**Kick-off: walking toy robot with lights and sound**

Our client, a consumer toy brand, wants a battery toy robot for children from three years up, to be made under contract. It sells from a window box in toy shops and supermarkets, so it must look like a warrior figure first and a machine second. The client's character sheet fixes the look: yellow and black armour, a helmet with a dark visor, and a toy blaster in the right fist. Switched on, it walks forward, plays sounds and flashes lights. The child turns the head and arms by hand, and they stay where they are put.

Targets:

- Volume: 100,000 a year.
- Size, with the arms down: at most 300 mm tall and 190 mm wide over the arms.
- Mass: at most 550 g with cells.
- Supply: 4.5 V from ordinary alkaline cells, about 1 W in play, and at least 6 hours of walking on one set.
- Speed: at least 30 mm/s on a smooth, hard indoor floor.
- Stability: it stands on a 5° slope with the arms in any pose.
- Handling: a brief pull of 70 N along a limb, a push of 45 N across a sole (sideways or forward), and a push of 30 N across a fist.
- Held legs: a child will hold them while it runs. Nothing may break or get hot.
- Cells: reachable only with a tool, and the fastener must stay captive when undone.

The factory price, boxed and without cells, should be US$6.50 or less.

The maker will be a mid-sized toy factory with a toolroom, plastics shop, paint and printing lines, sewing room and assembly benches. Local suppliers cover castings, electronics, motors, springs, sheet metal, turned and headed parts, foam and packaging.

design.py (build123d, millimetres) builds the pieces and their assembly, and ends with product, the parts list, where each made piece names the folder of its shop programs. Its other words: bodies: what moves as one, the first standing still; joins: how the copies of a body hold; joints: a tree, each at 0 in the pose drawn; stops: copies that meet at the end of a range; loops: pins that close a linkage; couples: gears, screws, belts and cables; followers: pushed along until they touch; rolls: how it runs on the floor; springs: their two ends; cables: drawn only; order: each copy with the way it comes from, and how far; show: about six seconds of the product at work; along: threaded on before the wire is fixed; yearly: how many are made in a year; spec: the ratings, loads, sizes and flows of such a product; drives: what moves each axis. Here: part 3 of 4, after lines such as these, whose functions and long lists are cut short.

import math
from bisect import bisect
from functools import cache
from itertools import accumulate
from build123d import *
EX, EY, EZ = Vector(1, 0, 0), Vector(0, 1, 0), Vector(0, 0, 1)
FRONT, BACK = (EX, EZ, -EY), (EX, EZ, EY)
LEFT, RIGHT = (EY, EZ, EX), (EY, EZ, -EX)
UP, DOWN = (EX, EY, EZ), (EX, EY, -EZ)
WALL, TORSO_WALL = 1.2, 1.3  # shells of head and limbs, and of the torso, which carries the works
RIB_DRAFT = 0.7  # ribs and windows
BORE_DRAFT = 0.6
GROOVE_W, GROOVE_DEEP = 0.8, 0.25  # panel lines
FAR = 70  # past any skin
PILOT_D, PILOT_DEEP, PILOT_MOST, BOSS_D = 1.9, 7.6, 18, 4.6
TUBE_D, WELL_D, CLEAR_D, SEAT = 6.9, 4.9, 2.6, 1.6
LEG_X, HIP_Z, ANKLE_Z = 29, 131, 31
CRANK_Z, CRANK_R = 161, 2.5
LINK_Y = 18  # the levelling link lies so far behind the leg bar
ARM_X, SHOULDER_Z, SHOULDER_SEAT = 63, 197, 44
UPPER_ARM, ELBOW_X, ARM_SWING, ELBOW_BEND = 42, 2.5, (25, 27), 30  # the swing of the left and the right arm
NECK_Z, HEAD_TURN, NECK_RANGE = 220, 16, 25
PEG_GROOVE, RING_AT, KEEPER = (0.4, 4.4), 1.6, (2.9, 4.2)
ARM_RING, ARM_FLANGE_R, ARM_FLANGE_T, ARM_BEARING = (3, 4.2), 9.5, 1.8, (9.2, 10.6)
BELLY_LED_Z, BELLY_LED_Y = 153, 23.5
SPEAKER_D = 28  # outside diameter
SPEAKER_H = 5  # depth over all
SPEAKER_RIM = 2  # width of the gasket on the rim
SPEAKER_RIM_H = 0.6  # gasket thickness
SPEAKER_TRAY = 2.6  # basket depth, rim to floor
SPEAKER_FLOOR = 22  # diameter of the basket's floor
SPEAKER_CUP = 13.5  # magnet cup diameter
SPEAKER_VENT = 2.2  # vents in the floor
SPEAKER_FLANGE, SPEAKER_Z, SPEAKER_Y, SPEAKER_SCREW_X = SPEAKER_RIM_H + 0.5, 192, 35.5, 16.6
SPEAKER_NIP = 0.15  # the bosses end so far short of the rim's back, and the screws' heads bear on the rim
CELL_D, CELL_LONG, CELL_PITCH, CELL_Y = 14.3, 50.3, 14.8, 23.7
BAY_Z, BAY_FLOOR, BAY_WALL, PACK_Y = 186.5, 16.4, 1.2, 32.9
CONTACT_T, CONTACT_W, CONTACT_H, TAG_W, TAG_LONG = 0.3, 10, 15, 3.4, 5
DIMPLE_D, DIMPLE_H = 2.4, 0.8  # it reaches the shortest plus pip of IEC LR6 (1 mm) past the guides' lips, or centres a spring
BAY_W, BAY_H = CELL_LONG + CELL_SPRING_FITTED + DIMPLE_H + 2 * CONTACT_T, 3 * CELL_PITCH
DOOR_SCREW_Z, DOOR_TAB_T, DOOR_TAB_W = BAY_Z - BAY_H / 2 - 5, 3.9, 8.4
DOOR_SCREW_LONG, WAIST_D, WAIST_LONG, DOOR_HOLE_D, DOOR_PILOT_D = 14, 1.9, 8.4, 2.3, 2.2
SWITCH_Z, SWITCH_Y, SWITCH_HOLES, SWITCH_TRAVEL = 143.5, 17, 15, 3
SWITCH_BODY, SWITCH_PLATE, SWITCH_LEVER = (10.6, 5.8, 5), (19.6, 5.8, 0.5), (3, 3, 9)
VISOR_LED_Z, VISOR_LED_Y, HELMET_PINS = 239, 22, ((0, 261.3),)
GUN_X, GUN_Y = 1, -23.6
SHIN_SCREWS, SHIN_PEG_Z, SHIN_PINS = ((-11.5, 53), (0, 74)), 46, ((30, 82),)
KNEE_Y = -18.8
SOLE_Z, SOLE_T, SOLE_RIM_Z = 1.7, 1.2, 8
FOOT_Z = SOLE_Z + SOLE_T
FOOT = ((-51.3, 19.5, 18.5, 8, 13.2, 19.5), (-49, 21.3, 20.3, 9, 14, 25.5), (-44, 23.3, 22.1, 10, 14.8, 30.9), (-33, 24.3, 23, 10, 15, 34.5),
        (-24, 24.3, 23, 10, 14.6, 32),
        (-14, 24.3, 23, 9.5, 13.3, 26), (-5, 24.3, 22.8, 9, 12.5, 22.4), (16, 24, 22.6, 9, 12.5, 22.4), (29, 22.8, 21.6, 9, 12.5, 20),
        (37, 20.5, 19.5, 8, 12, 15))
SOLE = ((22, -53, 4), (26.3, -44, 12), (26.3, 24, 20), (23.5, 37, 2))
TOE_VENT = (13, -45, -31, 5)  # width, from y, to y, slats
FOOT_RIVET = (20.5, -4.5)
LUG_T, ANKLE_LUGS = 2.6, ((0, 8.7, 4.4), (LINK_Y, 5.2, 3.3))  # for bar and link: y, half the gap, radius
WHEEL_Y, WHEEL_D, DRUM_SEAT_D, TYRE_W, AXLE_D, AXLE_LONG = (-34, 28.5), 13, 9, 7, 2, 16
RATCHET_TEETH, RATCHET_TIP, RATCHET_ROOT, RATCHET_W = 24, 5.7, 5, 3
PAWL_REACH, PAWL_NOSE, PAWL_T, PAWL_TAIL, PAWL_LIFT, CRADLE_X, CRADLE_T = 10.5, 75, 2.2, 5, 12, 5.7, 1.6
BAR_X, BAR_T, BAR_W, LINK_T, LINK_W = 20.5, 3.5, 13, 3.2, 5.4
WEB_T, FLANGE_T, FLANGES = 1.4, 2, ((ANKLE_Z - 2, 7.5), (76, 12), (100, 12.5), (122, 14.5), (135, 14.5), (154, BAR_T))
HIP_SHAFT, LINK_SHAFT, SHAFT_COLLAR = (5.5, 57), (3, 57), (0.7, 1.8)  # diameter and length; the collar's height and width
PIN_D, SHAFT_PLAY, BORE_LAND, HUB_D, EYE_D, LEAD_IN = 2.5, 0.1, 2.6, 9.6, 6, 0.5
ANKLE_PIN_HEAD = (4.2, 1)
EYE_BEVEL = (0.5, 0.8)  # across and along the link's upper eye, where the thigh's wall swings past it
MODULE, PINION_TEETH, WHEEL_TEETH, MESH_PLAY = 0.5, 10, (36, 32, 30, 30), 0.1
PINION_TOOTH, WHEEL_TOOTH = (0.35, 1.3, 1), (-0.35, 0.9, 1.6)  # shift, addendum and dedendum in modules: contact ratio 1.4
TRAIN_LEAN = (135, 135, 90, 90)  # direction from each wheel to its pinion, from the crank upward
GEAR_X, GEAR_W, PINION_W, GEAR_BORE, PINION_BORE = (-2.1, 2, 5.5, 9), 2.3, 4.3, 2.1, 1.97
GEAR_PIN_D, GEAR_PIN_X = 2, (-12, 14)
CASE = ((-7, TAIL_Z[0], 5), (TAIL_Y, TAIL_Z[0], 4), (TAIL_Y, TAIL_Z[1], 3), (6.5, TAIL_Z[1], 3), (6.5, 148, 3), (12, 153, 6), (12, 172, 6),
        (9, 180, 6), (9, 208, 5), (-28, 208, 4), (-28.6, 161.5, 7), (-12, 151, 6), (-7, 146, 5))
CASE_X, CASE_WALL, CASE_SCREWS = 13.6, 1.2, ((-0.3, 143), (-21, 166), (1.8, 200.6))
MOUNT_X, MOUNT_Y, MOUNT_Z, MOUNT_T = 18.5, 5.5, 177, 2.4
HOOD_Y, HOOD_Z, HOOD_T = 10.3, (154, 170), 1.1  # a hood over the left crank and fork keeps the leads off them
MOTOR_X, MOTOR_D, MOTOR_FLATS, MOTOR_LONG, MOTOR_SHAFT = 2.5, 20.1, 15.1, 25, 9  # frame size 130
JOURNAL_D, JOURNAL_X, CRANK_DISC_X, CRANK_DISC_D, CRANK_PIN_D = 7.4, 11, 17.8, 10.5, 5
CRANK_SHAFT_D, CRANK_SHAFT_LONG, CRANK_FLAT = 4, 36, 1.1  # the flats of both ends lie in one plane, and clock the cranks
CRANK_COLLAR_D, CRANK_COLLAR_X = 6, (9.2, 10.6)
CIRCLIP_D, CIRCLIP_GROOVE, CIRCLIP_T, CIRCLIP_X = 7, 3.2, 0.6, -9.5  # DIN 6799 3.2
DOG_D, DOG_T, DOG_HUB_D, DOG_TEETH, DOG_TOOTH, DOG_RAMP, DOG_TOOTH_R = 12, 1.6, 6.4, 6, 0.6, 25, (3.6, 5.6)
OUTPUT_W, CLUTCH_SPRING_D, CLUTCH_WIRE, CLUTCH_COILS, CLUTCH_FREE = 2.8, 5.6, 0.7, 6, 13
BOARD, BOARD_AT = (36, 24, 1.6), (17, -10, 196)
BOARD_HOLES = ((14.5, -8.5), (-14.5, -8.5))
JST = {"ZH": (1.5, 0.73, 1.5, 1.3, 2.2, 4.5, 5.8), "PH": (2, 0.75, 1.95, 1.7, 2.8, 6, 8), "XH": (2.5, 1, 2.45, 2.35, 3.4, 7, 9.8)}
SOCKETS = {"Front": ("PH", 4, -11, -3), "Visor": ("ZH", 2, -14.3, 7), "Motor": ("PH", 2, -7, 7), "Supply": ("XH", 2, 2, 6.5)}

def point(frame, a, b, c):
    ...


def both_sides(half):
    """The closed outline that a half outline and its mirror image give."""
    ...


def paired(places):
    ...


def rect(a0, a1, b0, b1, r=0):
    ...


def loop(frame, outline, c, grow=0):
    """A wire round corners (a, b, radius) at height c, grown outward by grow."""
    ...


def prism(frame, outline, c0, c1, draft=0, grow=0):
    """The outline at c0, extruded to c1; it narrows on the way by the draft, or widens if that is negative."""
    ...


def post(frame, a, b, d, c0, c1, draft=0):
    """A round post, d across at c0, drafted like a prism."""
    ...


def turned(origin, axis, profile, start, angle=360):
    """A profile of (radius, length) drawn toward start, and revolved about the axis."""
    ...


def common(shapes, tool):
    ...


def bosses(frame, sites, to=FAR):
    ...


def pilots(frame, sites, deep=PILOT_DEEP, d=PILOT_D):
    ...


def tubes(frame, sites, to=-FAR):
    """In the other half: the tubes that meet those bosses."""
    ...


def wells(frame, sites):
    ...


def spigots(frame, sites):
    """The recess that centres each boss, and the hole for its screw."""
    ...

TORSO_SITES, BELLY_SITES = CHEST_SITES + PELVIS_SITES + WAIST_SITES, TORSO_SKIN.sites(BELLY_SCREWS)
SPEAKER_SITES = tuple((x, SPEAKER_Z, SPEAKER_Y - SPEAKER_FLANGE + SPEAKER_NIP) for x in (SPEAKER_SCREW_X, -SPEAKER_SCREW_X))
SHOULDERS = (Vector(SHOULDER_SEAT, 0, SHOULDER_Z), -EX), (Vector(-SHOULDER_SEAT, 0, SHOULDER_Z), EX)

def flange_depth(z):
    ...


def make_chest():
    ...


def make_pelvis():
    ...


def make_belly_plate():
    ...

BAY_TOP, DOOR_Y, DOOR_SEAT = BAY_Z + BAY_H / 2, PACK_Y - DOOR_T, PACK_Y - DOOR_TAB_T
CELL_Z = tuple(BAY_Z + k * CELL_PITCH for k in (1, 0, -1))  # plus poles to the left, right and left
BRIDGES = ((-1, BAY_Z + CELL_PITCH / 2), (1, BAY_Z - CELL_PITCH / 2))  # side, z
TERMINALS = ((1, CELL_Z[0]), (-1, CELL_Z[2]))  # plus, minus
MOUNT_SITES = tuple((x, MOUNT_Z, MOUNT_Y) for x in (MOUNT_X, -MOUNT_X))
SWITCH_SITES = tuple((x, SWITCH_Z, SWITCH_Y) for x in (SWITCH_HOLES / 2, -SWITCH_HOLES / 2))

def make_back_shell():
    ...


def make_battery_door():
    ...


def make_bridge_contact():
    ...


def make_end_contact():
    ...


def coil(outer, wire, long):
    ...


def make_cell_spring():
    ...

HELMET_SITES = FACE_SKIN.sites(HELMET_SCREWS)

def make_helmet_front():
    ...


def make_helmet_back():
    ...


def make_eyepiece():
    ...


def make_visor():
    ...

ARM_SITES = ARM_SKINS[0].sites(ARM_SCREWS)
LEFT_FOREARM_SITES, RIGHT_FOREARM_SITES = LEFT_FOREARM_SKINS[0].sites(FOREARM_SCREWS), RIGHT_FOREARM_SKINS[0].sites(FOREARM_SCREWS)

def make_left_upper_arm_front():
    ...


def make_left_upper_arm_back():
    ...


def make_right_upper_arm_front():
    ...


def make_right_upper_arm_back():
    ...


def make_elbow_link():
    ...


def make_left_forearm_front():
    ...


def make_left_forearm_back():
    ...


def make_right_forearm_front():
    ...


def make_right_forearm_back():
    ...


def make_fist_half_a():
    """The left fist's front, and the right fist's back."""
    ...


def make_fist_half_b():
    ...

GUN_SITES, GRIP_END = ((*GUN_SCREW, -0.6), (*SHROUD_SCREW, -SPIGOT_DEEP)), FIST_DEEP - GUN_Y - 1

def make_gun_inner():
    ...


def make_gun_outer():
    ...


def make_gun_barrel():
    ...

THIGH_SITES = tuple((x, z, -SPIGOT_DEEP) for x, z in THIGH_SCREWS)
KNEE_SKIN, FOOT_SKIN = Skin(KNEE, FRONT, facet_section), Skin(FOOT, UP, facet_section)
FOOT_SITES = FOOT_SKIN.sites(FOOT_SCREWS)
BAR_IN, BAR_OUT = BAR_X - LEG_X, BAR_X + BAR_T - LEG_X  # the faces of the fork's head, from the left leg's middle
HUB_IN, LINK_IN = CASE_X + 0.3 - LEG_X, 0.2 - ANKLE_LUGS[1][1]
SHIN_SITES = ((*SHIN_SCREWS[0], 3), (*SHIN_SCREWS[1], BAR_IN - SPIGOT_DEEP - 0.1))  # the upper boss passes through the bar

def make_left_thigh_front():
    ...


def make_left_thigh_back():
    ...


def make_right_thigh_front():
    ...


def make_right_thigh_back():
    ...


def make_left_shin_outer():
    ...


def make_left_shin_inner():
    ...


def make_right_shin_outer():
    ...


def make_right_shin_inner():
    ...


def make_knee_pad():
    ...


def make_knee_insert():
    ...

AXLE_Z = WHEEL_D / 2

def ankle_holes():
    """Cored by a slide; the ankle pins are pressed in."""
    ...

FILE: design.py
def make_foot():
    """Its origin lies on the sole plate."""
    skin, (wide, y0, y1, slats), ankle = FOOT_SKIN, TOE_VENT, ANKLE_Z - FOOT_Z
    pitch = (y1 - y0) / slats
    holders = [prism(UP, rect(side * CRADLE_X, side * (CRADLE_X + 1.1), at - 1.5, at + 1.5), AXLE_Z + AXLE_D / 2 + 0.05 - FOOT_Z, 40, -BORE_DRAFT)
               for y in WHEEL_Y for at in (y, y - PAWL_REACH) for side in (1, -1)]  # keep axles and pawls in their cradles
    with BuildPart() as foot:
        add(skin.solid())
        add(skin.raised([rect(-wide / 2 - 2.2, wide / 2 + 2.2, y0 - 2, y1 + 1, 1.5)], 0.7))
        add(skin.sunk([rect(-wide / 2, wide / 2, y0 + k * pitch, y0 + k * pitch + 1.8) for k in range(slats)], 0.15), mode=Mode.SUBTRACT)
        add(skin.sunk([rect(-GROOVE_W / 2, GROOVE_W / 2, FOOT[0][0] + 1.2, y0 - 2.8)]), mode=Mode.SUBTRACT)
        add([skin.ball(x, y, 3, -2.5) for x, y in paired([FOOT_RIVET])])
        for y, x, r in ANKLE_LUGS:
            lug = prism(LEFT, ((y - r - 2, 18), (y - r, ankle + r, r - 0.4), (y + r, ankle + r, r - 0.4), (y + r + 0.8, 18)), -FAR, FAR)
            add(common([prism(UP, rect(side * x, side * (x + LUG_T), -20, 30), 20, 40, RIB_DRAFT) for side in (1, -1)], lug))
        add(skin.under(WALL), mode=Mode.SUBTRACT)
        add(skin.inside([*bosses(UP, FOOT_SITES), *holders], WALL - 0.5))
        add([*pilots(UP, FOOT_SITES), *ankle_holes()], mode=Mode.SUBTRACT)
    return foot.part


def make_sole():
    """Its origin lies on its upper face."""
    outline, axle, rim = both_sides(SOLE), AXLE_Z - FOOT_Z, SOLE_RIM_Z - FOOT_Z
    with BuildPart() as sole:
        add(prism(UP, outline, -SOLE_T, rim, 1))
        add([prism(UP, outline, 0, rim + 1, -1, -WALL), prism(UP, rect(-FOOT[-1][1] - 0.7, FOOT[-1][1] + 0.7, WHEEL_Y[1], FAR), 0, rim + 1, -1)],
            mode=Mode.SUBTRACT)  # the rim is open at the heel
        add(tubes(UP, FOOT_SITES, -0.5))
        for y in WHEEL_Y:
            for side in (1, -1):  # cradles for the axle and the pawl, and a cheek beyond the axle's end
                add(prism(UP, rect(side * CRADLE_X, side * (CRADLE_X + CRADLE_T), y - PAWL_REACH - 3, y + 3), axle + AXLE_D / 2, -0.5, -RIB_DRAFT))
                add(prism(UP, rect(side * (AXLE_LONG / 2 + 0.4), side * (AXLE_LONG / 2 + 1.6), y - 2, y + 2), axle + AXLE_D / 2, -0.5, -RIB_DRAFT))
            for at, d in ((y, AXLE_D + 0.05), (y - PAWL_REACH, AXLE_D + 0.1)):
                add(prism(LEFT, [(at - d / 2 - 0.05, 9), (at - d / 2, axle - d / 2, 0.9), (at + d / 2, axle - d / 2, 0.9), (at + d / 2 + 0.05, 9)],
                          -CRADLE_X - 2, CRADLE_X + 2), mode=Mode.SUBTRACT)
            add(prism(UP, rect(-CRADLE_X + 0.15, CRADLE_X - 0.15, y - 6.3, y + 6.3, 0.5), -SOLE_T - 1, 0.01), mode=Mode.SUBTRACT)
        add(wells(UP, FOOT_SITES), mode=Mode.SUBTRACT)
        add(spigots(UP, FOOT_SITES), mode=Mode.SUBTRACT)
    return sole.part


def polar(r, angle):
    return r * math.cos(math.radians(angle)), r * math.sin(math.radians(angle))


WHEEL_HALF = CRADLE_X - 0.3
NOSE_ANGLE = 180 - PAWL_NOSE


def make_ratchet_wheel():
    """Its axis is z; the teeth lie at the lower end, the tyre's drum above them."""
    pitch, teeth = 360 / RATCHET_TEETH, []
    for k in range(RATCHET_TEETH):
        face = NOSE_ANGLE + 1 + k * pitch
        teeth += [polar(RATCHET_ROOT, face), polar(RATCHET_TIP, face), polar(RATCHET_TIP, face + 2.5), polar(RATCHET_ROOT, face + pitch - 3)]
    with BuildPart() as wheel:
        add(prism(UP, teeth, -WHEEL_HALF + 0.3, -WHEEL_HALF + 0.3 + RATCHET_W))
        add([post(UP, 0, 0, DRUM_SEAT_D, -WHEEL_HALF + RATCHET_W, WHEEL_HALF - 0.3, 0.5), post(UP, 0, 0, 4, -WHEEL_HALF, WHEEL_HALF)])
        add(turned((0, 0, 0), EZ, [(2, WHEEL_HALF), (2.1, 1.5), (3.2, 1.5), (3.3, WHEEL_HALF)], EX), mode=Mode.SUBTRACT)
        add(post(UP, 0, 0, AXLE_D + 0.12, -FAR, FAR), mode=Mode.SUBTRACT)
    return wheel.part


def make_tyre():
    with BuildPart() as tyre:
        with BuildSketch():
            Circle(WHEEL_D / 2)
            Circle(DRUM_SEAT_D / 2 - 0.2, mode=Mode.SUBTRACT)
        extrude(amount=TYRE_W)
        fillet(tyre.edges().filter_by(lambda e: e.radius > WHEEL_D / 2 - 0.1 if e.geom_type == GeomType.CIRCLE else False), 0.6)
    return tyre.part


def make_pawl():
    """A hook that its weight lays on the ratchet, and a tail that meets the sole before it can fall open. It runs dry.
    Its pivot is z, the wheel's axis lies at x = PAWL_REACH."""
    on_wheel = lambda r, angle, corner=0: (polar(r, angle)[0] + PAWL_REACH, polar(r, angle)[1], corner)
    hook = [(-1.2, 1.2), on_wheel(8.6, 140, 4), on_wheel(8, NOSE_ANGLE - 14, 1), on_wheel(6, NOSE_ANGLE - 12),
            on_wheel(RATCHET_ROOT + 0.05, NOSE_ANGLE - 2),
            on_wheel(RATCHET_ROOT + 0.05, NOSE_ANGLE), on_wheel(6.2, NOSE_ANGLE + 0.5), on_wheel(6.7, 138, 3), (1.2, -1)]
    z0, heel = -WHEEL_HALF + 0.5, 180 + math.degrees(math.asin((AXLE_Z - FOOT_Z) / PAWL_TAIL)) - PAWL_LIFT
    tail = [(0, 1), polar(PAWL_TAIL, heel - 15), polar(PAWL_TAIL, heel), (0, -1)]
    with BuildPart() as pawl:
        add([prism(UP, hook, z0, z0 + PAWL_T), prism(UP, tail, z0, z0 + PAWL_T), post(UP, 0, 0, 3.8, z0, WHEEL_HALF, 0.5),
             post(UP, 0, 0, 3.6, z0, -WHEEL_HALF)])
        add(post(UP, 0, 0, AXLE_D - 0.1, -CRADLE_X - CRADLE_T, CRADLE_X + CRADLE_T))
    return pawl.part


def running_bore(z, d, land, *ends):
    """A bore along x for a shaft of diameter d, as one core from each end. It fits on the land where they meet, and has lead-ins."""
    r, cores = (d + SHAFT_PLAY) / 2, []
    for end in ends:
        way, wide = math.copysign(1, end - land), r + (abs(end - land) - BORE_LAND / 2 - LEAD_IN) * math.tan(math.radians(BORE_DRAFT))
        profile = [(0, land), (r, land), (r, land + way * BORE_LAND / 2), (wide, end - way * LEAD_IN), (wide + LEAD_IN, end),
                   (wide + LEAD_IN, end + way), (0, end + way)]
        cores.append(turned((0, 0, z), EX, profile, EY))
    return cores


def bar_bores():
    """For the hip's shaft and the ankle's pin, each as its inner and its outer core."""
    land = HIP_SHAFT[1] / 2 - LEG_X - LEAD_IN - BORE_LAND / 2
    return [*running_bore(HIP_Z, HIP_SHAFT[0], land, HUB_IN, BAR_IN + flange_depth(HIP_Z)), *running_bore(ANKLE_Z, PIN_D, 0, BAR_IN, -BAR_IN)]


def fork_slot():
    """For the crank's pin, with a lead-in on the gearbox's side."""
    half = CRANK_PIN_D / 2 + 0.1
    slot = rect(-half, half, CRANK_Z - CRANK_R - half - 0.3, CRANK_Z + CRANK_R + half + 0.3, half - 0.1)
    steps = ((BAR_IN - 1, 0.3), (BAR_IN, 0.3), (BAR_IN + 0.3, 0), (BAR_OUT + 1, -0.04))
    return Solid.make_loft([loop(LEFT, slot, *step) for step in steps], ruled=True)


def make_leg_bar():
    """Drawn as in the left leg; turned about z it serves the right."""
    top, half, inner = CRANK_Z + CRANK_R + CRANK_PIN_D / 2 + 3, BAR_W / 2, BAR_W / 2 - FLANGE_T
    outline = both_sides([(half, top, 5), (half, ANKLE_Z + 5), (EYE_D / 2, ANKLE_Z - 1)])
    depths = [(BAR_IN - 1, FLANGES[0][0]), *((BAR_IN + deep, z) for z, deep in FLANGES), (BAR_OUT, top + 1), (BAR_IN - 1, top + 1)]
    with BuildPart() as bar:
        add(prism(LEFT, outline, BAR_IN, BAR_IN + flange_depth(HIP_Z) + 1, RIB_DRAFT))
        add(prism(FRONT, depths, -BAR_W, BAR_W), mode=Mode.INTERSECT)
        add([prism(LEFT, rect(-inner, inner, *z, 2.5), BAR_IN + WEB_T, FAR, -RIB_DRAFT)
             for z in ((ANKLE_Z + EYE_D / 2 + 1.2, HIP_Z - HUB_D / 2), (HIP_Z + HUB_D / 2, FLANGES[-1][0] - 1.5))], mode=Mode.SUBTRACT)
        add([post(LEFT, 0, HIP_Z, HUB_D, BAR_IN, HUB_IN, 0.6), post(LEFT, 0, ANKLE_Z, EYE_D + 1, BAR_IN, -BAR_IN, 0.6)])
        add([*bar_bores(), fork_slot()], mode=Mode.SUBTRACT)
        add([post(LEFT, *SHIN_SCREWS[1], BOSS_D + 0.35, -FAR, FAR), post(LEFT, 0, SHIN_PEG_Z, 2.8, -FAR, FAR)], mode=Mode.SUBTRACT)
    return bar.part


def link_bores():
    end = LINK_SHAFT[1] / 2 - LEG_X
    return [*running_bore(HIP_Z, LINK_SHAFT[0], (LINK_IN + end) / 2, LINK_IN, end), *running_bore(ANKLE_Z, PIN_D, 0, LINK_IN, -LINK_IN)]


def make_levelling_link():
    r, (across, along), end = EYE_D / 2, EYE_BEVEL, LINK_SHAFT[1] / 2 - LEG_X
    eye = [(0, LINK_IN), (r - across, LINK_IN), (r, LINK_IN + along), (r - 0.04, end), (0, end)]
    with BuildPart() as link:
        add(prism(LEFT, rect(-LINK_W / 2, LINK_W / 2, ANKLE_Z, HIP_Z - 1.2), LINK_IN, LINK_IN + LINK_T, RIB_DRAFT))
        add([turned((0, 0, HIP_Z), EX, eye, EY), post(LEFT, 0, ANKLE_Z, EYE_D + 0.4, LINK_IN, -LINK_IN, 0.6)])
        add(link_bores(), mode=Mode.SUBTRACT)
    return link.part


def wire_pin(d, long):
    with BuildPart() as pin:
        Cylinder(d / 2, long)
        chamfer(pin.edges().filter_by(GeomType.CIRCLE), 0.3)
    return pin.part


def revolved(profile):
    with BuildPart() as part:
        with BuildSketch(Plane.XZ):
            Polygon(*profile, align=None)
        revolve(axis=Axis.Z)
    return part.part


def shaft_profile(d, long):
    r, (high, wide) = d / 2, SHAFT_COLLAR
    half = [(r + high, wide / 2), (r, wide / 2), (r, long / 2 - LEAD_IN), (r - LEAD_IN, long / 2), (0, long / 2)]
    return [*((x, -z) for x, z in reversed(half)), *half]


def make_hip_shaft():
    return revolved(shaft_profile(*HIP_SHAFT))


def make_link_shaft():
    return revolved(shaft_profile(*LINK_SHAFT))


def make_axle():
    return wire_pin(AXLE_D, AXLE_LONG)


def ankle_pin_profile(lug_x):
    """It reaches through both lugs."""
    (d, high), r, long = ANKLE_PIN_HEAD, PIN_D / 2, round(2 * (lug_x + LUG_T))
    return [(0, -long), (r - 0.3, -long), (r, 0.5 - long), (r, 0), (d / 2, 0), (d / 2, high - 0.3), (d / 2 - 0.3, high), (0, high)]


def make_ankle_pin():
    return revolved(ankle_pin_profile(ANKLE_LUGS[0][1]))


def make_link_pin():
    return revolved(ankle_pin_profile(ANKLE_LUGS[1][1]))


# ---- Gearbox: in each turning piece z is the axis, and lies along the robot's x ----

def train():
    """The axes (y, z) of crank, three stepped gears and motor, and the turn at which each one's teeth mesh."""
    axes, turns = [(0, CRANK_Z)], [0]
    for teeth, lean in zip(WHEEL_TEETH, TRAIN_LEAN):
        y, z = polar(MODULE * (teeth + PINION_TEETH) / 2 + MESH_PLAY, lean)
        axes.append((axes[-1][0] + y, axes[-1][1] + z))
        turns.append(lean + 180 + (180 - teeth * (turns[-1] - lean)) % 360 / PINION_TEETH)
    return axes, turns


AXES, TURNS = train()
MOTOR_Y, MOTOR_Z = AXES[4]
CASE_IN = CASE_X - CASE_WALL
CASE_SITES = tuple((y, z, 3) for y, z in CASE_SCREWS)
STANDOFFS = tuple((BOARD_AT[1] + a, BOARD_AT[2] + b) for a, b in BOARD_HOLES)
CLUTCH_FITTED = CRANK_COLLAR_X[0] - GEAR_X[0] - OUTPUT_W
LEG_SHAFTS = ((0, HIP_SHAFT[0]), (LINK_Y, LINK_SHAFT[0]))  # y, diameter

def gear(teeth, tooth, z0, z1):
    """Involute teeth of 20 degrees, the first on +x."""
    pitch, pressure, (shift, addendum, dedendum) = MODULE * teeth / 2, math.radians(20), tooth
    base, root, tip = pitch * math.cos(pressure), pitch - MODULE * dedendum, pitch + MODULE * addendum
    involute = lambda r: math.tan(t := math.acos(min(base / r, 1))) - t
    half = lambda r: math.degrees((math.pi / 2 + 2 * shift * math.tan(pressure) - 0.04) / teeth + involute(pitch) - involute(r))
    low, edges = max(base, root), []
    radii = (low, (2 * low + tip) / 3, tip)
    for middle in (360 * k / teeth for k in range(teeth)):
        at = lambda r, side, turn=0: Vector(*polar(r, middle + turn + side * half(r)), z0)
        edges += [Edge.make_three_point_arc(*(at(r, side) for r in radii)) for side in (-1, 1)]
        edges += [Edge.make_line(at(tip, -1), at(tip, 1)), Edge.make_line(at(root, 1), at(root, -1, 360 / teeth))]
        edges += [Edge.make_line(at(root, side), at(low, side)) for side in (-1, 1) if low > root]
    return Solid.extrude(Face(Wire(edges)), (0, 0, z1 - z0))


def web_pocket(inner, outer, z0, z1):
    """Cores a wheel from its face at z0 down to z1."""
    return turned((0, 0, 0), EZ, [(inner, z0), (inner + 0.1, z1), (outer - 0.1, z1), (outer, z0)], EX)


def bore(d):
    return post(UP, 0, 0, d, -FAR, FAR)


def make_motor_pinion():
    """Pressed on the motor's knurled 2 mm shaft."""
    with BuildPart() as pinion:
        add(gear(PINION_TEETH, PINION_TOOTH, 0, PINION_W))
        add([bore(PINION_BORE), post(UP, 0, 0, PINION_BORE, 0.4, -0.1, -25)], mode=Mode.SUBTRACT)
    return pinion.part


def stepped_gear(teeth):
    with BuildPart() as wheel:
        add([gear(teeth, WHEEL_TOOTH, 0, GEAR_W), gear(PINION_TEETH, PINION_TOOTH, -PINION_W, 0)])
        add([web_pocket(3.2, MODULE * teeth / 2 - 2.2, GEAR_W, GEAR_W - 1), bore(GEAR_BORE)], mode=Mode.SUBTRACT)
    return wheel.part


def make_stepped_gear_30():
    return stepped_gear(WHEEL_TEETH[2])


def make_stepped_gear_32():
    return stepped_gear(WHEEL_TEETH[1])


def dog_teeth(grow):
    """Radial teeth with shallow ramps, which ride over each other when the legs are blocked."""
    top, run = 0.15 + grow, (DOG_TOOTH + 0.1) / math.tan(math.radians(DOG_RAMP))
    tooth = prism(LEFT, both_sides([(top + run, -0.1), (top, DOG_TOOTH)]), DOG_TOOTH_R[0] - 3 * grow, DOG_TOOTH_R[1] + 3 * grow)
    return [tooth.rotate(Axis.Z, 360 * k / DOG_TEETH) for k in range(DOG_TEETH)]


def make_output_gear():
    """Free to turn and slide on the crank shaft."""
    with BuildPart() as wheel:
        add(gear(WHEEL_TEETH[0], WHEEL_TOOTH, 0, OUTPUT_W))
        add([web_pocket(3.3, 6.8, OUTPUT_W, OUTPUT_W - 1), bore(CRANK_SHAFT_D + 0.12), *dog_teeth(0.05)], mode=Mode.SUBTRACT)
    return wheel.part


def flatted_hole(grow, mouth, end):
    """The section of the crank shaft's ends, with its flat toward +x, and a lead-in at the mouth."""
    way = math.copysign(1, end - mouth)
    side = lambda r: [(r + 0.3, mouth - way), (r + 0.3, mouth), (r, mouth + way * LEAD_IN), (r, end)]
    beyond_flat = prism(BACK, [*side(CRANK_FLAT + grow), (CRANK_SHAFT_D, end), (CRANK_SHAFT_D, mouth - way)], -CRANK_SHAFT_D, CRANK_SHAFT_D)
    return turned((0, 0, 0), EZ, [(0, mouth - way), *side(CRANK_SHAFT_D / 2 + grow), (0, end)], EX).cut(beyond_flat)


def make_clutch_dog():
    """Its hub bears on the circlip."""
    with BuildPart() as dog:
        add([post(UP, 0, 0, DOG_D, -DOG_T, 0, 1), post(UP, 0, 0, DOG_HUB_D, -DOG_T, CIRCLIP_X - GEAR_X[0], BORE_DRAFT), *dog_teeth(0)])
        add(flatted_hole(0.04, 0, CIRCLIP_X), mode=Mode.SUBTRACT)
    return dog.part


def make_clutch_spring():
    return coil(CLUTCH_SPRING_D, CLUTCH_WIRE, CLUTCH_FITTED)


CRANK_FLATS = (-CRANK_SHAFT_LONG / 2, GEAR_X[0] + 0.1), (JOURNAL_X - 0.2, CRANK_SHAFT_LONG / 2)
CIRCLIP_SEAT = CIRCLIP_X - CIRCLIP_T, CIRCLIP_X + 0.05


def crank_shaft_profile():
    r, collar, end, (z0, z1) = CRANK_SHAFT_D / 2, CRANK_COLLAR_D / 2, CRANK_SHAFT_LONG / 2, CRANK_COLLAR_X
    return [(0, -end), (r - 0.3, -end), (r, 0.3 - end), (r, z0), (collar, z0), (collar, z1), (r, z1), (r, end - 0.3), (r - 0.3, end), (0, end)]


def make_crank_shaft():
    """Collar and circlip take the clutch spring's force, so that none of it reaches the cranks or the case."""
    with BuildPart() as shaft:
        add(revolved(crank_shaft_profile()))
        add([prism(UP, rect(CRANK_FLAT, CRANK_SHAFT_D, -CRANK_SHAFT_D, CRANK_SHAFT_D), *z) for z in CRANK_FLATS], mode=Mode.SUBTRACT)
        add(turned((0, 0, 0), EZ, rect(CIRCLIP_GROOVE / 2, CRANK_SHAFT_D, *CIRCLIP_SEAT), EX), mode=Mode.SUBTRACT)
    return shaft.part


def crank_socket():
    """A press fit; the shaft's end stops on its floor."""
    return flatted_hole(-0.04, JOURNAL_X, CRANK_SHAFT_LONG / 2)


def make_crank():
    """Its hub is the journal. Its pin stands square to the flat, so that two like cranks are half a turn apart."""
    face, r, end = BAR_X - 0.4, CRANK_PIN_D / 2, BAR_X + BAR_T
    with BuildPart() as crank:
        add([post(UP, 0, 0, JOURNAL_D + 0.1, CRANK_DISC_X, JOURNAL_X, 0.5), post(UP, 0, 0, CRANK_DISC_D, CRANK_DISC_X, face)])
        add(turned((0, CRANK_R, 0), EZ, [(0, face), (r, face), (r, end - LEAD_IN), (r - LEAD_IN, end), (0, end)], EX))
        add(turned((0, CRANK_R, 0), EZ, [(0, face + 0.6), (r - 1.5, face + 0.6), (r - 1.4, end), (0, end)], EX), mode=Mode.SUBTRACT)
        add(crank_socket(), mode=Mode.SUBTRACT)
    return crank.part


def make_gear_pin():
    return wire_pin(GEAR_PIN_D, GEAR_PIN_X[1] - GEAR_PIN_X[0])


def motor_outline(grow):
    """The can's section: its flats look up and down."""
    half_y, half_z = MOTOR_D / 2 + grow, MOTOR_FLATS / 2 + grow
    return rect(MOTOR_Y - half_y, MOTOR_Y + half_y, MOTOR_Z - half_z, MOTOR_Z + half_z, 4 + grow)


def motor_pocket():
    """Drafted, but for four ribs that hold the can, and with it the pinion, in place."""
    half_y, half_z = MOTOR_D / 2, MOTOR_FLATS / 2
    ribs = [rect(MOTOR_Y + way * half_y, MOTOR_Y + way * (half_y + 1), MOTOR_Z - 0.5, MOTOR_Z + 0.5) for way in (1, -1)]
    ribs += [rect(MOTOR_Y - 0.5, MOTOR_Y + 0.5, MOTOR_Z + way * half_z, MOTOR_Z + way * (half_z + 1)) for way in (1, -1)]
    return prism(RIGHT, motor_outline(0.1), MOTOR_LONG - MOTOR_X, -1, -BORE_DRAFT).cut(*(prism(RIGHT, rib, -2, MOTOR_LONG) for rib in ribs))


def motor_cradle():
    """The pocket's wall outside the case, and the block that ties it to the case's corner inside."""
    (_, z0, r), _, (y1, _, _), _ = motor_outline(0.15 + CASE_WALL)
    front, top = CASE[9][0] + 0.55, CASE[9][1] - 0.7
    return [prism(RIGHT, motor_outline(0.1 + CASE_WALL), MOTOR_LONG - MOTOR_X + CASE_WALL, CASE_X - 0.5, -RIB_DRAFT),
            prism(RIGHT, ((front, z0, 1), (y1, z0, r), (y1, top), (front, top, 3.5)), 0.5, CASE_IN + 0.5, -RIB_DRAFT)]


def case_room(frame):
    return prism(frame, CASE, -1, CASE_IN, 1, -CASE_WALL)


def shaft_seats(frame):
    """Each grips its shaft on a land in the case's wall, 1% under size, and is relieved from there to the collar."""
    land = CASE_X - BORE_LAND
    return [turned((0, y, HIP_Z), frame[2], [(0, 0), (d / 2 + 0.2, 0), (d / 2 + 0.1, land - LEAD_IN), (0.99 * d / 2, land),
                                             (0.99 * d / 2, CASE_X + 1), (0, CASE_X + 1)], EY) for y, d in LEG_SHAFTS]


def case_half(frame):
    """A tray with the crank's bearing, sleeves for the legs' shafts, and a slotted lug for the screw that mounts it."""
    side = frame[2].X
    lug = [(side * x, MOUNT_Z + z, r) for x, z, r in ((CASE_X - 1, 4.5, 0), (MOUNT_X + 3.5, 4.2, 1), (MOUNT_X + 3.5, 1.5, 0),
                                                      (MOUNT_X - 1.5, 1.4, 1.2),
                                                      (MOUNT_X - 1.5, -1.4, 1.2), (MOUNT_X + 3.5, -1.5, 0), (MOUNT_X + 3.5, -4.2, 1),
                                                      (CASE_X - 1, -4.5, 0))]
    flat = [(MOUNT_Y - MOUNT_T - 0.2, MOUNT_Z - 6), (MOUNT_Y, MOUNT_Z - 6), (MOUNT_Y, MOUNT_Z + 6), (MOUNT_Y - MOUNT_T - 0.2, MOUNT_Z + 6)]
    with BuildPart() as case:
        add(prism(frame, CASE, 0, CASE_X, 1))
        add(common([prism(BACK, lug, 0, 9)], prism(frame, flat, MOUNT_X, FAR / 2,
                                                   0.6)) + common([prism(BACK, lug, 0, 9)], prism(frame, flat, MOUNT_X, CASE_X - 1, -0.6)))
        add(post(frame, *AXES[0], JOURNAL_D + 3.4, CRANK_DISC_X - 0.3, CASE_IN, -RIB_DRAFT))
        add(case_room(frame), mode=Mode.SUBTRACT)
        add([post(frame, y, HIP_Z, d + 2.5, SHAFT_COLLAR[1] / 2 + 0.05, CASE_IN + 0.5, -RIB_DRAFT) for y, d in LEG_SHAFTS])
        add([post(frame, *AXES[0], JOURNAL_D + 0.2, JOURNAL_X, BAR_X, -BORE_DRAFT), *shaft_seats(frame)], mode=Mode.SUBTRACT)
    return case.part


def pin_bores(frame):
    """Each fits its pin at the floor."""
    floor = max(x * frame[2].X for x in GEAR_PIN_X) + 0.1
    return [post(frame, *at, GEAR_PIN_D + 0.04, floor, -6, -BORE_DRAFT) for at in AXES[1:4]]


def make_gearbox_left():
    with BuildPart() as case:
        add(case_half(LEFT))
        for at, x in zip(AXES[1:4], GEAR_X[1:]):
            add([post(LEFT, *at, 4.2, x + GEAR_W + 0.2, CASE_IN + 0.5, -RIB_DRAFT), post(LEFT, *at, 4.6, CASE_X - 0.5, GEAR_PIN_X[1] + 1.2)])
        y, z = AXES[2]  # the first gear's wheel passes over this sleeve, so only its lower half stands
        add(prism(LEFT, rect(y - 3, y + 3, z, z + 3), CASE_IN, GEAR_X[2], -RIB_DRAFT), mode=Mode.SUBTRACT)
        add([post(LEFT, MOTOR_Y + y, MOTOR_Z + 2, 3, MOTOR_X + 0.15, CASE_IN + 0.5, -RIB_DRAFT) for y in (7, -7)])  # hold the motor in its pocket
        hood = [(HOOD_Y, HOOD_Z[1], 3), (HOOD_Y, HOOD_Z[0]), (HOOD_Y + HOOD_T, HOOD_Z[0]), (HOOD_Y + HOOD_T, HOOD_Z[1] + HOOD_T, 3 + HOOD_T)]
        add(prism(LEFT, both_sides(hood), BAR_X + BAR_T, CASE_X - 0.5, -RIB_DRAFT))
        add([*bosses(LEFT, CASE_SITES, CASE_IN + 0.5), *(post(LEFT, *at, BOSS_D, BOARD_AT[0], CASE_X - 0.5, -RIB_DRAFT) for at in STANDOFFS)])
        add([*pilots(LEFT, CASE_SITES, 9), *pin_bores(LEFT), *pilots(RIGHT, [(*at, -BOARD_AT[0]) for at in STANDOFFS], 5)], mode=Mode.SUBTRACT)
    return case.part


def make_gearbox_right():
    with BuildPart() as case:
        add(case_half(RIGHT))
        add(motor_cradle())
        add([post(LEFT, *at, 4.4, x - PINION_W - 0.2, -CASE_IN - 0.5, -RIB_DRAFT) for at, x in zip(AXES[1:4], GEAR_X[1:])])
        add([post(LEFT, y, CRANK_Z + z, 2.4, GEAR_X[0] - DOG_T - 0.5, -CASE_IN - 0.5, -RIB_DRAFT)
             for y, z in (polar(5.7, 45), polar(5.7, 225))])  # carry the clutch until the cranks are on
        add(tubes(LEFT, CASE_SITES, -CASE_IN - 0.5))
        add([motor_pocket(), *wells(LEFT, CASE_SITES), *pin_bores(RIGHT)], mode=Mode.SUBTRACT)
        add([*spigots(LEFT, CASE_SITES), prism(RIGHT, rect(MOTOR_Y - 8, MOTOR_Y + 8, MOTOR_Z - 3.4, MOTOR_Z + 3.4, 2), 15, FAR)],
            mode=Mode.SUBTRACT)  # and a window for the motor's tags
    return case.part


def poles(name):
    """Along the board, from the socket's middle; the first lies furthest back."""
    series, count, *_ = SOCKETS[name]
    return [((count - 1) / 2 - k) * JST[series][0] for k in range(count)]


def make_sound_board():
    with BuildPart() as board:
        with BuildSketch():
            Rectangle(*BOARD[:2])
            with Locations(*BOARD_HOLES):
                Circle(2.7 / 2, mode=Mode.SUBTRACT)
            for name, (series, _, x, y) in SOCKETS.items():
                with Locations(*((x + dx, y) for dx in poles(name))):
                    Circle(JST[series][1] / 2, mode=Mode.SUBTRACT)
        extrude(amount=BOARD[2])
    return board.part


# ---- Bought parts ----

def tapping_screw(d, long, head, high):
    r = head / 2
    with BuildPart() as screw:
        add(revolved([(0, -long), (0.1 * d, -long), (d / 2, 0.8 * d - long), (d / 2, 0), (r, 0), (r, 0.58 * high), (0.67 * r, high), (0, high)]))
        with BuildSketch(Plane.XY.offset(high)):
            Rectangle(d, 0.6)
            Rectangle(0.6, d)
        extrude(amount=-0.55 * high, mode=Mode.SUBTRACT)
    return screw.part


def make_captive_screw():
    with BuildPart() as screw:
        add(tapping_screw(2.6, DOOR_SCREW_LONG, 4.9, 2.16))
        add(revolved([(WAIST_D / 2, 0), (2, 0), (2, -WAIST_LONG), (WAIST_D / 2, -WAIST_LONG)]), mode=Mode.SUBTRACT)
    return screw.part


def make_flange_screw():
    return revolved([(0, -6), (0.25, -6), (1.15, -4.2), (1.15, 0), (3.5, 0), (3.5, 0.6), (2.2, 0.6), (2.2, 1.4), (1.5, 2), (0, 2)])


def make_motor():
    with BuildPart() as motor:
        for grow, z0, z1 in ((0, 0, 5 - MOTOR_LONG), (-1, 5 - MOTOR_LONG, -MOTOR_LONG)):  # can and end cap
            with BuildSketch(Plane.XY.offset(z0)):
                Circle((MOTOR_D + grow) / 2)
                Rectangle(MOTOR_D + 1, MOTOR_FLATS + grow, mode=Mode.INTERSECT)
            extrude(amount=z1 - z0)
        add([post(UP, 0, 0, 6.1, 0, 1.6), post(UP, 0, 0, 6.1, -MOTOR_LONG, -MOTOR_LONG - 1.5)])
        add([prism(UP, rect(x - 0.2, x + 0.2, -1, 1), -MOTOR_LONG, -MOTOR_LONG - 3) for x in (6.6, -6.6)])
        add(post(UP, 0, 0, 2.04, -2.6, 2), mode=Mode.SUBTRACT)
    return motor.part


def make_motor_shaft():
    return revolved([(0, -2.5), (1, -2.5), (1, MOTOR_SHAFT - 0.2), (0.8, MOTOR_SHAFT), (0, MOTOR_SHAFT)])


def make_speaker_basket():
    a, b, g = SPEAKER_D / 2 - SPEAKER_RIM - 0.8, SPEAKER_FLOOR / 2, -SPEAKER_RIM_H
    with BuildPart() as basket:
        with BuildSketch(Plane.XZ):  # 0.5 mm sheet, pressed to a tray with a flat rim
            with BuildLine():
                Polyline((0, -SPEAKER_TRAY), (b, -SPEAKER_TRAY), (a, g), (SPEAKER_D / 2, g), (SPEAKER_D / 2, g - 0.5), (a + 0.5, g - 0.5),
                         (b + 0.4, -SPEAKER_TRAY - 0.5), (0, -SPEAKER_TRAY - 0.5), close=True)
            make_face()
        revolve(axis=Axis.Z)
        with PolarLocations((SPEAKER_CUP + SPEAKER_FLOOR) / 4, 6):
            Cylinder(SPEAKER_VENT / 2, 100, mode=Mode.SUBTRACT)
        with Locations((0, 0, -SPEAKER_H)):
            Cylinder(SPEAKER_CUP / 2, SPEAKER_H - SPEAKER_TRAY, align=(Align.CENTER, Align.CENTER, Align.MIN))  # the magnet in its cup
        fillet(basket.edges().group_by(Axis.Z)[0], 0.5)
    return basket.part


def make_speaker_cone():
    a, g, c = SPEAKER_D / 2 - SPEAKER_RIM, -SPEAKER_RIM_H, SPEAKER_CUP * 0.36
    roll, low = 0.07 * SPEAKER_D, -SPEAKER_TRAY + 0.6
    with BuildPart() as cone:
        with BuildSketch(Plane.XZ):  # rim, roll, cone and dome: one curve drawn twice, 0.25 mm apart
            with BuildLine():
                for up in (0, 0.25):
                    Line((a - 0.02, g + up), (a - 0.8, g + up))
                    ThreePointArc((a - 0.8, g + up), (a - 0.8 - roll / 2, g + up + 0.1 * roll), (a - 0.8 - roll, g + up))
                    Line((a - 0.8 - roll, g + up), (c, low + up))
                    ThreePointArc((c, low + up), (c / 2, low + up + 0.19 * c), (0, low + up + 0.25 * c))
                Line((a - 0.02, g), (a - 0.02, g + 0.25))
                Line((0, low + 0.25 * c), (0, low + 0.25 * c + 0.25))
            make_face()
        revolve(axis=Axis.Z)
    return cone.part


def make_speaker_gasket():
    with BuildPart() as gasket:
        Cylinder(SPEAKER_D / 2, SPEAKER_RIM_H, align=(Align.CENTER, Align.CENTER, Align.MAX))
        Cylinder(SPEAKER_D / 2 - SPEAKER_RIM, SPEAKER_RIM_H, align=(Align.CENTER, Align.CENTER, Align.MAX), mode=Mode.SUBTRACT)
    return gasket.part


def make_speaker_terminals():
    wide = (SPEAKER_FLOOR - SPEAKER_CUP) / 2 - 0.6
    with BuildPart() as terminals:
        with Locations((0, -(SPEAKER_FLOOR + SPEAKER_CUP) / 4, -SPEAKER_TRAY - 0.5)):
            Box(SPEAKER_CUP * 0.38, wide, 0.6, align=(Align.CENTER, Align.CENTER, Align.MAX))
        with Locations((-SPEAKER_CUP * 0.1, -(SPEAKER_FLOOR + SPEAKER_CUP) / 4, -SPEAKER_TRAY - 1.1),
                       (SPEAKER_CUP * 0.1, -(SPEAKER_FLOOR + SPEAKER_CUP) / 4, -SPEAKER_TRAY - 1.1)):
            Cylinder(min(wide, SPEAKER_CUP * 0.2) * 0.4, 0.2, align=(Align.CENTER, Align.CENTER, Align.MAX))  # solder
    return terminals.part


def make_cell():
    r = CELL_D / 2
    return revolved([(0, 0), (r - 0.4, 0), (r, 0.5), (r, 48.6), (r - 0.4, 49.1), (2.55, 49.1), (2.55, CELL_LONG), (0, CELL_LONG)])


def led(d, high):
    with BuildPart() as lamp:
        add([post(UP, 0, 0, d + 0.8, 0, 1), post(UP, 0, 0, d, 1, high),
             *(prism(UP, rect(x - 0.25, x + 0.25, -0.25, 0.25), 0, -4) for x in (1.25, -1.25))])
        fillet(lamp.edges().group_by(Axis.Z)[-1], d / 2 - 0.15)
    return lamp.part


def o_ring(inside, cord):
    with BuildPart() as ring:
        Torus((inside + cord) / 2, cord / 2)
    return ring.part


def make_circlip():
    """Its mouth looks toward +x."""
    with BuildPart() as clip:
        with BuildSketch():
            Circle(CIRCLIP_D / 2)
            Circle(CIRCLIP_GROOVE / 2, mode=Mode.SUBTRACT)
            Rectangle(CIRCLIP_D, 0.85 * CIRCLIP_GROOVE, align=(Align.MIN, Align.CENTER), mode=Mode.SUBTRACT)
        extrude(amount=CIRCLIP_T)
    return clip.part


def make_switch_body():
    (long, wide, high), (plate, _, t) = SWITCH_BODY, SWITCH_PLATE
    with BuildPart() as switch:
        add([prism(UP, rect(-long / 2, long / 2, -wide / 2, wide / 2), 0, -high),
             prism(UP, rect(-plate / 2, plate / 2, -wide / 2, wide / 2, 1), 0, -t)])
        add([prism(UP, rect(x - 0.2, x + 0.2, -0.8, 0.8), -high, -high - 2.5) for x in (-3, 0, 3)])
        add([post(UP, x, 0, 2.4, 1, -1) for x in (SWITCH_HOLES / 2, -SWITCH_HOLES / 2)], mode=Mode.SUBTRACT)
        run = SWITCH_LEVER[0] + SWITCH_TRAVEL
        add(prism(UP, rect(-run / 2, run / 2, -1.55, 1.55), 1, -2.05), mode=Mode.SUBTRACT)
    return switch.part


def make_switch_lever():
    with BuildPart() as lever:
        add(prism(UP, rect(-SWITCH_LEVER[0] / 2, SWITCH_LEVER[0] / 2, -SWITCH_LEVER[1] / 2, SWITCH_LEVER[1] / 2), -2, SWITCH_LEVER[2]))
    return lever.part


def socket_outline(name, inset):
    _, _, end, below, above, _, _ = JST[SOCKETS[name][0]]
    half = poles(name)[0] + end - inset
    return rect(-half, half, inset - below, above - inset)


def socket(name):
    _, hole, _, below, _, high, _ = JST[SOCKETS[name][0]]
    with BuildPart() as header:
        add([prism(UP, socket_outline(name, 0), 0, high), *(post(UP, x, 0, hole - 0.05, 0, -3.2) for x in poles(name))])
        add([prism(UP, socket_outline(name, 0.5), 1.2, high), prism(UP, rect(-0.6, 0.6, -below - 1, 0), 2, high)], mode=Mode.SUBTRACT)
    return header.part


def plug(name):
    _, _, _, below, _, high, mated = JST[SOCKETS[name][0]]
    with BuildPart() as housing:
        add([prism(UP, socket_outline(name, 0.49), 1.2, high), prism(UP, socket_outline(name, 0.05), high, mated),
             prism(UP, rect(-0.5, 0.5, -below, 0), 2.2, high)])  # with its key
    return housing.part


# ---- Places ----

def facing(at, z_dir, x_dir):
    return Location(Plane(at, x_dir=x_dir, z_dir=z_dir))


def on_axis(x, y, z, turn=0):
    """For a turning piece: its z along the robot's x, its x toward the back."""
    return facing((x, y, z), EX, EY) * Rot(0, 0, turn)


def screws(frame, sites, seat=SEAT):
    return [facing(point(frame, a, b, c - seat), -frame[2], frame[1]) for a, b, c in sites]


def other_side(place):
    """The place of a round piece in the mirrored limb."""
    plane, flip = Plane(place), lambda v: Vector(-v.X, v.Y, v.Z)
    return facing(flip(plane.origin), flip(plane.z_dir), flip(plane.x_dir))


HEAD = Rot(0, 0, HEAD_TURN)
ARMS = [Pos(side * ARM_X, 0, SHOULDER_Z) * Rot(swing, 0, 0) for side, swing in zip((1, -1), ARM_SWING)]  # left, right
FOREARMS = [arm * Pos(side * ELBOW_X, 0, -UPPER_ARM) * Rot(-ELBOW_BEND, 0, 0) for side, arm in zip((1, -1), ARMS)]
GUN = FOREARMS[1] * Pos(GUN_X, GUN_Y, 0)
LEGS = [Pos(side * LEG_X, 0, 0) for side in (1, -1)]
FEET = [leg * Pos(0, 0, FOOT_Z) for leg in LEGS]
ABOUT_FACE = Rot(0, 0, 180)
WHEELS = [(side * LEG_X, y, AXLE_Z) for side in (1, -1) for y in WHEEL_Y]
BOARD_PLACE = on_axis(*BOARD_AT)
SWITCH_PLACE = facing((0, SWITCH_Y, SWITCH_Z), EY, EX)
SPEAKER_PLACE = facing((0, -SPEAKER_Y, SPEAKER_Z), -EY, -EX)
SOCKET_PLACES = {name: BOARD_PLACE * Pos(x, y, BOARD[2]) for name, (_, _, x, y) in SOCKETS.items()}
CELL_SIDES = (1, -1, 1)  # where each cell's plus pole looks
CONTACT_X = BAY_W / 2 - CONTACT_T
THIGH_SCREW_PLACES = [LEGS[0] * place for place in screws(FRONT, THIGH_SITES)]
SHIN_SCREW_PLACES = [LEGS[0] * place for place in screws(LEFT, SHIN_SITES)]
ARM_SCREW_PLACES = [arm * place for arm, side in zip(ARMS, (1, -1)) for place in screws(FRONT, [(side * a, b, c) for a, b, c in ARM_SITES])]


def ankle_pin_places(y, x, _):
    return [facing((side * (LEG_X + x + LUG_T), y, ANKLE_Z), EX * side, EY) for side in (1, -1)]


def contact_place(side, z):
    return facing((side * CONTACT_X, BAY_FLOOR, z), EX * side, EZ * -side)


if __name__ == "__main__":
    screw, short_screw, small_screw = tapping_screw(2.3, 8, 4.4, 1.91), tapping_screw(2.3, 6, 4.4, 1.91), tapping_screw(2.2, 5, 4.2, 1.83)
    fist_a, fist_b, elbow, bar, link = make_fist_half_a(), make_fist_half_b(), make_elbow_link(), make_leg_bar(), make_levelling_link()
    pad, insert, foot, sole, crank, gear_30 = make_knee_pad(), make_knee_insert(), make_foot(), make_sole(), make_crank(), make_stepped_gear_30()
    wheel, tyre, pawl, axle, ankle_pin, cell = make_ratchet_wheel(), make_tyre(), make_pawl(), make_axle(), make_ankle_pin(), make_cell()
    assembly = Compound(children=[
        Location() * make_back_shell(),  # Back shell-1
        Location() * make_chest(),  # Chest-1
        Location() * make_pelvis(),  # Pelvis-1
        Location() * make_belly_plate(),  # Belly plate-1
        Location() * make_battery_door(),  # Battery door-1
        *[place * screw for place in screws(FRONT, TORSO_SITES)],  # Torso screw
        *[place * screw for place in screws(FRONT, BELLY_SITES)],  # Belly screw
        facing((0, DOOR_SEAT + SEAT, DOOR_SCREW_Z), EY, EX) * make_captive_screw(),  # Door screw-1
        *[contact_place(*at) * make_bridge_contact() for at in BRIDGES],  # Bridge contact
        *[contact_place(*at) * make_end_contact() for at in TERMINALS],  # End contact
        *[facing((-side * CONTACT_X, CELL_Y, z), EX * side, EY) * make_cell_spring() for side, z in zip(CELL_SIDES, CELL_Z)],  # Cell spring
        *[facing((side * (CONTACT_X - DIMPLE_H - CELL_LONG), CELL_Y, z), EX * side, EY) * cell for side, z in zip(CELL_SIDES, CELL_Z)],  # Cell
        SWITCH_PLACE * make_switch_body(),  # Switch body-1
        SWITCH_PLACE * Pos(-SWITCH_TRAVEL / 2, 0, 0) * make_switch_lever(),  # Switch lever-1
        *[place * small_screw for place in screws(BACK, SWITCH_SITES, SWITCH_PLATE[2])],  # Switch screw
        SPEAKER_PLACE * make_speaker_basket(),  # Speaker basket-1
        SPEAKER_PLACE * make_speaker_cone(),  # Speaker cone-1
        SPEAKER_PLACE * make_speaker_gasket(),  # Speaker gasket-1
        SPEAKER_PLACE * make_speaker_terminals(),  # Speaker terminals-1
        *[place * make_flange_screw() for place in screws(FRONT, SPEAKER_SITES, SPEAKER_NIP)],  # Speaker screw
        facing((0, 1 - BELLY_LED_Y, BELLY_LED_Z), -EY, EX) * led(5, 8.6),  # Belly lamp-1
        Pos(0, 0, NECK_Z - RING_AT) * o_ring(10, 2),  # Friction ring-1
        *[facing(at + inward * (sum(ARM_RING) / 2), inward, EY) * o_ring(15, 1.5) for at, inward in SHOULDERS],  # Shoulder ring
        Location() * make_gearbox_left(),  # Gearbox left-1
        Location() * make_gearbox_right(),  # Gearbox right-1
        *[place * screw for place in screws(LEFT, CASE_SITES)],  # Gearbox screw
        *[place * screw for place in screws(BACK, MOUNT_SITES, MOUNT_T + 0.2)],  # Mounting screw
        on_axis(MOTOR_X, *AXES[4]) * make_motor(),  # Motor-1
        on_axis(MOTOR_X, *AXES[4]) * make_motor_shaft(),  # Motor shaft-1
        on_axis(MOTOR_X + MOTOR_SHAFT - PINION_W, *AXES[4], TURNS[4]) * make_motor_pinion(),  # Motor pinion-1
        *[on_axis(GEAR_X[k], *AXES[k], TURNS[k]) * gear_30 for k in (3, 2)],  # Stepped gear 30
        on_axis(GEAR_X[1], *AXES[1], TURNS[1]) * make_stepped_gear_32(),  # Stepped gear 32-1
        *[on_axis(sum(GEAR_PIN_X) / 2, *at) * make_gear_pin() for at in AXES[1:4]],  # Gear pin
        on_axis(GEAR_X[0], *AXES[0]) * make_output_gear(),  # Output gear-1
        on_axis(GEAR_X[0], *AXES[0]) * make_clutch_dog(),  # Clutch dog-1
        on_axis(GEAR_X[0] + OUTPUT_W, *AXES[0]) * make_clutch_spring(),  # Clutch spring-1
        on_axis(CIRCLIP_SEAT[0], *AXES[0]) * make_circlip(),  # Circlip-1
        on_axis(0, *AXES[0]) * make_crank_shaft(),  # Crank shaft-1
        *[on_axis(0, *AXES[0]) * Rot(turn, 0, 0) * crank for turn in (0, 180)],  # Crank
        on_axis(0, 0, HIP_Z) * make_hip_shaft(),  # Hip shaft-1
        on_axis(0, LINK_Y, HIP_Z) * make_link_shaft(),  # Link shaft-1
        BOARD_PLACE * make_sound_board(),  # Sound board-1
        *[facing((BOARD_AT[0] + BOARD[2], *at), EX, EY) * short_screw for at in STANDOFFS],  # Board screw
        SOCKET_PLACES["Front"] * socket("Front"),  # Front socket-1
        SOCKET_PLACES["Front"] * plug("Front"),  # Front plug-1
        SOCKET_PLACES["Visor"] * socket("Visor"),  # Visor socket-1
        SOCKET_PLACES["Visor"] * plug("Visor"),  # Visor plug-1
        SOCKET_PLACES["Motor"] * socket("Motor"),  # Motor socket-1
        SOCKET_PLACES["Motor"] * plug("Motor"),  # Motor plug-1
        SOCKET_PLACES["Supply"] * socket("Supply"),  # Supply socket-1
        SOCKET_PLACES["Supply"] * plug("Supply"),  # Supply plug-1
        HEAD * make_helmet_front(),  # Helmet front-1
        HEAD * make_helmet_back(),  # Helmet back-1
        HEAD * make_eyepiece(),  # Eyepiece-1
        HEAD * make_visor(),  # Visor-1
        HEAD * facing((0, 1 - VISOR_LED_Y, VISOR_LED_Z), -EY, EX) * led(3, 5.16),  # Visor lamp-1
        *[HEAD * place * screw for place in screws(FRONT, HELMET_SITES)],  # Helmet screw
        ARMS[0] * make_left_upper_arm_front(),  # Left upper arm front-1
        ARMS[0] * make_left_upper_arm_back(),  # Left upper arm back-1
        ARMS[1] * make_right_upper_arm_front(),  # Right upper arm front-1
        ARMS[1] * make_right_upper_arm_back(),  # Right upper arm back-1
        *[place * screw for place in ARM_SCREW_PLACES],  # Upper arm screw
        *[place * elbow for place in FOREARMS],  # Elbow link
        FOREARMS[0] * make_left_forearm_front(),  # Left forearm front-1
        FOREARMS[0] * make_left_forearm_back(),  # Left forearm back-1
        FOREARMS[1] * make_right_forearm_front(),  # Right forearm front-1
        FOREARMS[1] * make_right_forearm_back(),  # Right forearm back-1
        *[arm * place * screw for arm, sites in zip(FOREARMS, (LEFT_FOREARM_SITES, RIGHT_FOREARM_SITES)) for place in screws(FRONT, sites)],  # Forearm screw
        *[place * fist_a for place in (FOREARMS[0], FOREARMS[1] * ABOUT_FACE)],  # Fist half A
        *[place * fist_b for place in (FOREARMS[0] * ABOUT_FACE, FOREARMS[1])],  # Fist half B
        GUN * make_gun_inner(),  # Gun inner-1
        GUN * make_gun_outer(),  # Gun outer-1
        GUN * make_gun_barrel(),  # Gun barrel-1
        *[GUN * place * screw for place in screws(RIGHT, GUN_SITES)],  # Gun screw
        *[place * bar for place in (LEGS[0], LEGS[1] * ABOUT_FACE)],  # Leg bar
        *[Pos(0, LINK_Y, 0) * place * link for place in (LEGS[0], LEGS[1] * ABOUT_FACE)],  # Levelling link
        LEGS[0] * make_left_thigh_front(),  # Left thigh front-1
        LEGS[0] * make_left_thigh_back(),  # Left thigh back-1
        LEGS[1] * make_right_thigh_front(),  # Right thigh front-1
        LEGS[1] * make_right_thigh_back(),  # Right thigh back-1
        *[place * screw for place in [*THIGH_SCREW_PLACES, *map(other_side, THIGH_SCREW_PLACES)]],  # Thigh screw
        LEGS[0] * make_left_shin_outer(),  # Left shin outer-1
        LEGS[0] * make_left_shin_inner(),  # Left shin inner-1
        LEGS[1] * make_right_shin_outer(),  # Right shin outer-1
        LEGS[1] * make_right_shin_inner(),  # Right shin inner-1
        *[place * screw for place in [*SHIN_SCREW_PLACES, *map(other_side, SHIN_SCREW_PLACES)]],  # Shin screw
        *[leg * Pos(0, KNEE_Y, 0) * pad for leg in LEGS],  # Knee pad
        *[leg * Pos(0, KNEE_Y, 0) * insert for leg in LEGS],  # Knee insert
        *[place * foot for place in FEET],  # Foot
        *[place * sole for place in FEET],  # Sole
        *[foot_place * place * screw for foot_place in FEET for place in screws(UP, FOOT_SITES)],  # Sole screw
        *[place * ankle_pin for place in ankle_pin_places(*ANKLE_LUGS[0])],  # Ankle pin
        *[place * make_link_pin() for place in ankle_pin_places(*ANKLE_LUGS[1])],  # Link pin
        *[on_axis(*at) * axle for at in WHEELS],  # Axle
        *[on_axis(*at) * wheel for at in WHEELS],  # Ratchet wheel
        *[on_axis(x + WHEEL_HALF - 0.3 - TYRE_W, y, z) * tyre for x, y, z in WHEELS],  # Tyre
        *[on_axis(x, y - PAWL_REACH, z) * pawl for x, y, z in WHEELS],  # Pawl
    ])


# ---- Product ----

def made(material, finish, *names, **more):
    return {name: {"folder": name.lower().replace(" ", "_"), "material": material, "finish": finish, **more} for name in names}


def copies(name, *numbers):
    return [f"{name}-{k}" for k in numbers]


def put(names, way=None, travel=None, **more):
    step = {"put": [names] if isinstance(names, str) else names, **more}
    return step if way is None else {**step, "from": list(way), "travel": travel}

def seen(place, direction):
    """A direction of a placed piece, in the robot's frame."""
    return (place * Pos(direction)).position - place.position


def group(name, *steps):
    return {"group": name, "steps": list(steps)}


def hinge(name, on, moves, at, axis=EX, **more):
    return {"name": name, "type": "hinge", "on": on, "moves": moves, "at": list(at), "axis": list(axis), **more}


YELLOW, BLACK, SMOKE, NATURAL = "#f0cf0e plastic", "#1c1c1f plastic", "#23262a plastic", "#ece8dc plastic"
SIDES = (("left", "Left", 1, 1), ("right", "Right", 2, -1))  # name, as in the pieces, copy, sign of x
SPEAKER = "small loudspeaker 28 x 5, 32 ohm, 0.25 W"
pieces = {
    **made("ABS", YELLOW, "Back shell", "Chest", "Pelvis", "Battery door", "Eyepiece"),
    **made("ABS", BLACK, "Helmet front", "Helmet back"),
    # Limbs and gun take the falls and pushes
    **made("PC/ABS", YELLOW, "Elbow link", "Left forearm front", "Left forearm back", "Right forearm front", "Right forearm back",
           "Gun inner", "Gun outer", "Left shin outer", "Left shin inner", "Right shin outer", "Right shin inner", "Knee insert", "Sole"),
    **made("PC/ABS", BLACK, "Left upper arm front", "Left upper arm back", "Right upper arm front",
           "Right upper arm back", "Fist half A", "Fist half B",
           "Gun barrel", "Left thigh front", "Left thigh back", "Right thigh front", "Right thigh back", "Knee pad", "Foot",
           "Leg bar", "Levelling link"),
    **made("PC", SMOKE, "Belly plate", "Visor"),
    **made("ABS", NATURAL, "Gearbox left", "Gearbox right"),
    **made("acetal (POM)", NATURAL, "Motor pinion", "Stepped gear 30", "Stepped gear 32", "Output gear", "Clutch dog", "Crank", "Ratchet wheel", "Pawl"),
    **made("TPE", "black rubber", "Tyre"),
    **made("cold-heading steel C10C", "nickel", "Gear pin", "Crank shaft", "Axle", "Ankle pin", "Link pin"),
    **made("cold-heading steel C35EC, hardened", "nickel", "Hip shaft", "Link shaft"),
    **made("brass C260", "nickel", "Bridge contact", "End contact", set=True),
    **made("spring steel", "nickel", "Cell spring"),
    **made("stainless steel 304", "steel", "Clutch spring"),
    **made("FR4", "green", "Sound board"),
    **{f"{name} screw": {"bought": "TAPPING 2.3x8"}
       for name in ("Torso", "Belly", "Gearbox", "Mounting", "Helmet", "Upper arm", "Forearm", "Gun", "Thigh", "Shin", "Sole")},
    "Board screw": {"bought": "TAPPING 2.3x6"},
    "Switch screw": {"bought": "TAPPING 2.2x5"},
    "Speaker screw": {"bought": "washer-head tapping screw 2.3 x 6", "material": "steel", "finish": "zinc steel", "grams": 0.48,
                      "threads": [{"male": True, "d": 2.3, "pitch": -1.03, "from": [0, 0, 0], "to": [0, 0, -6]}]},
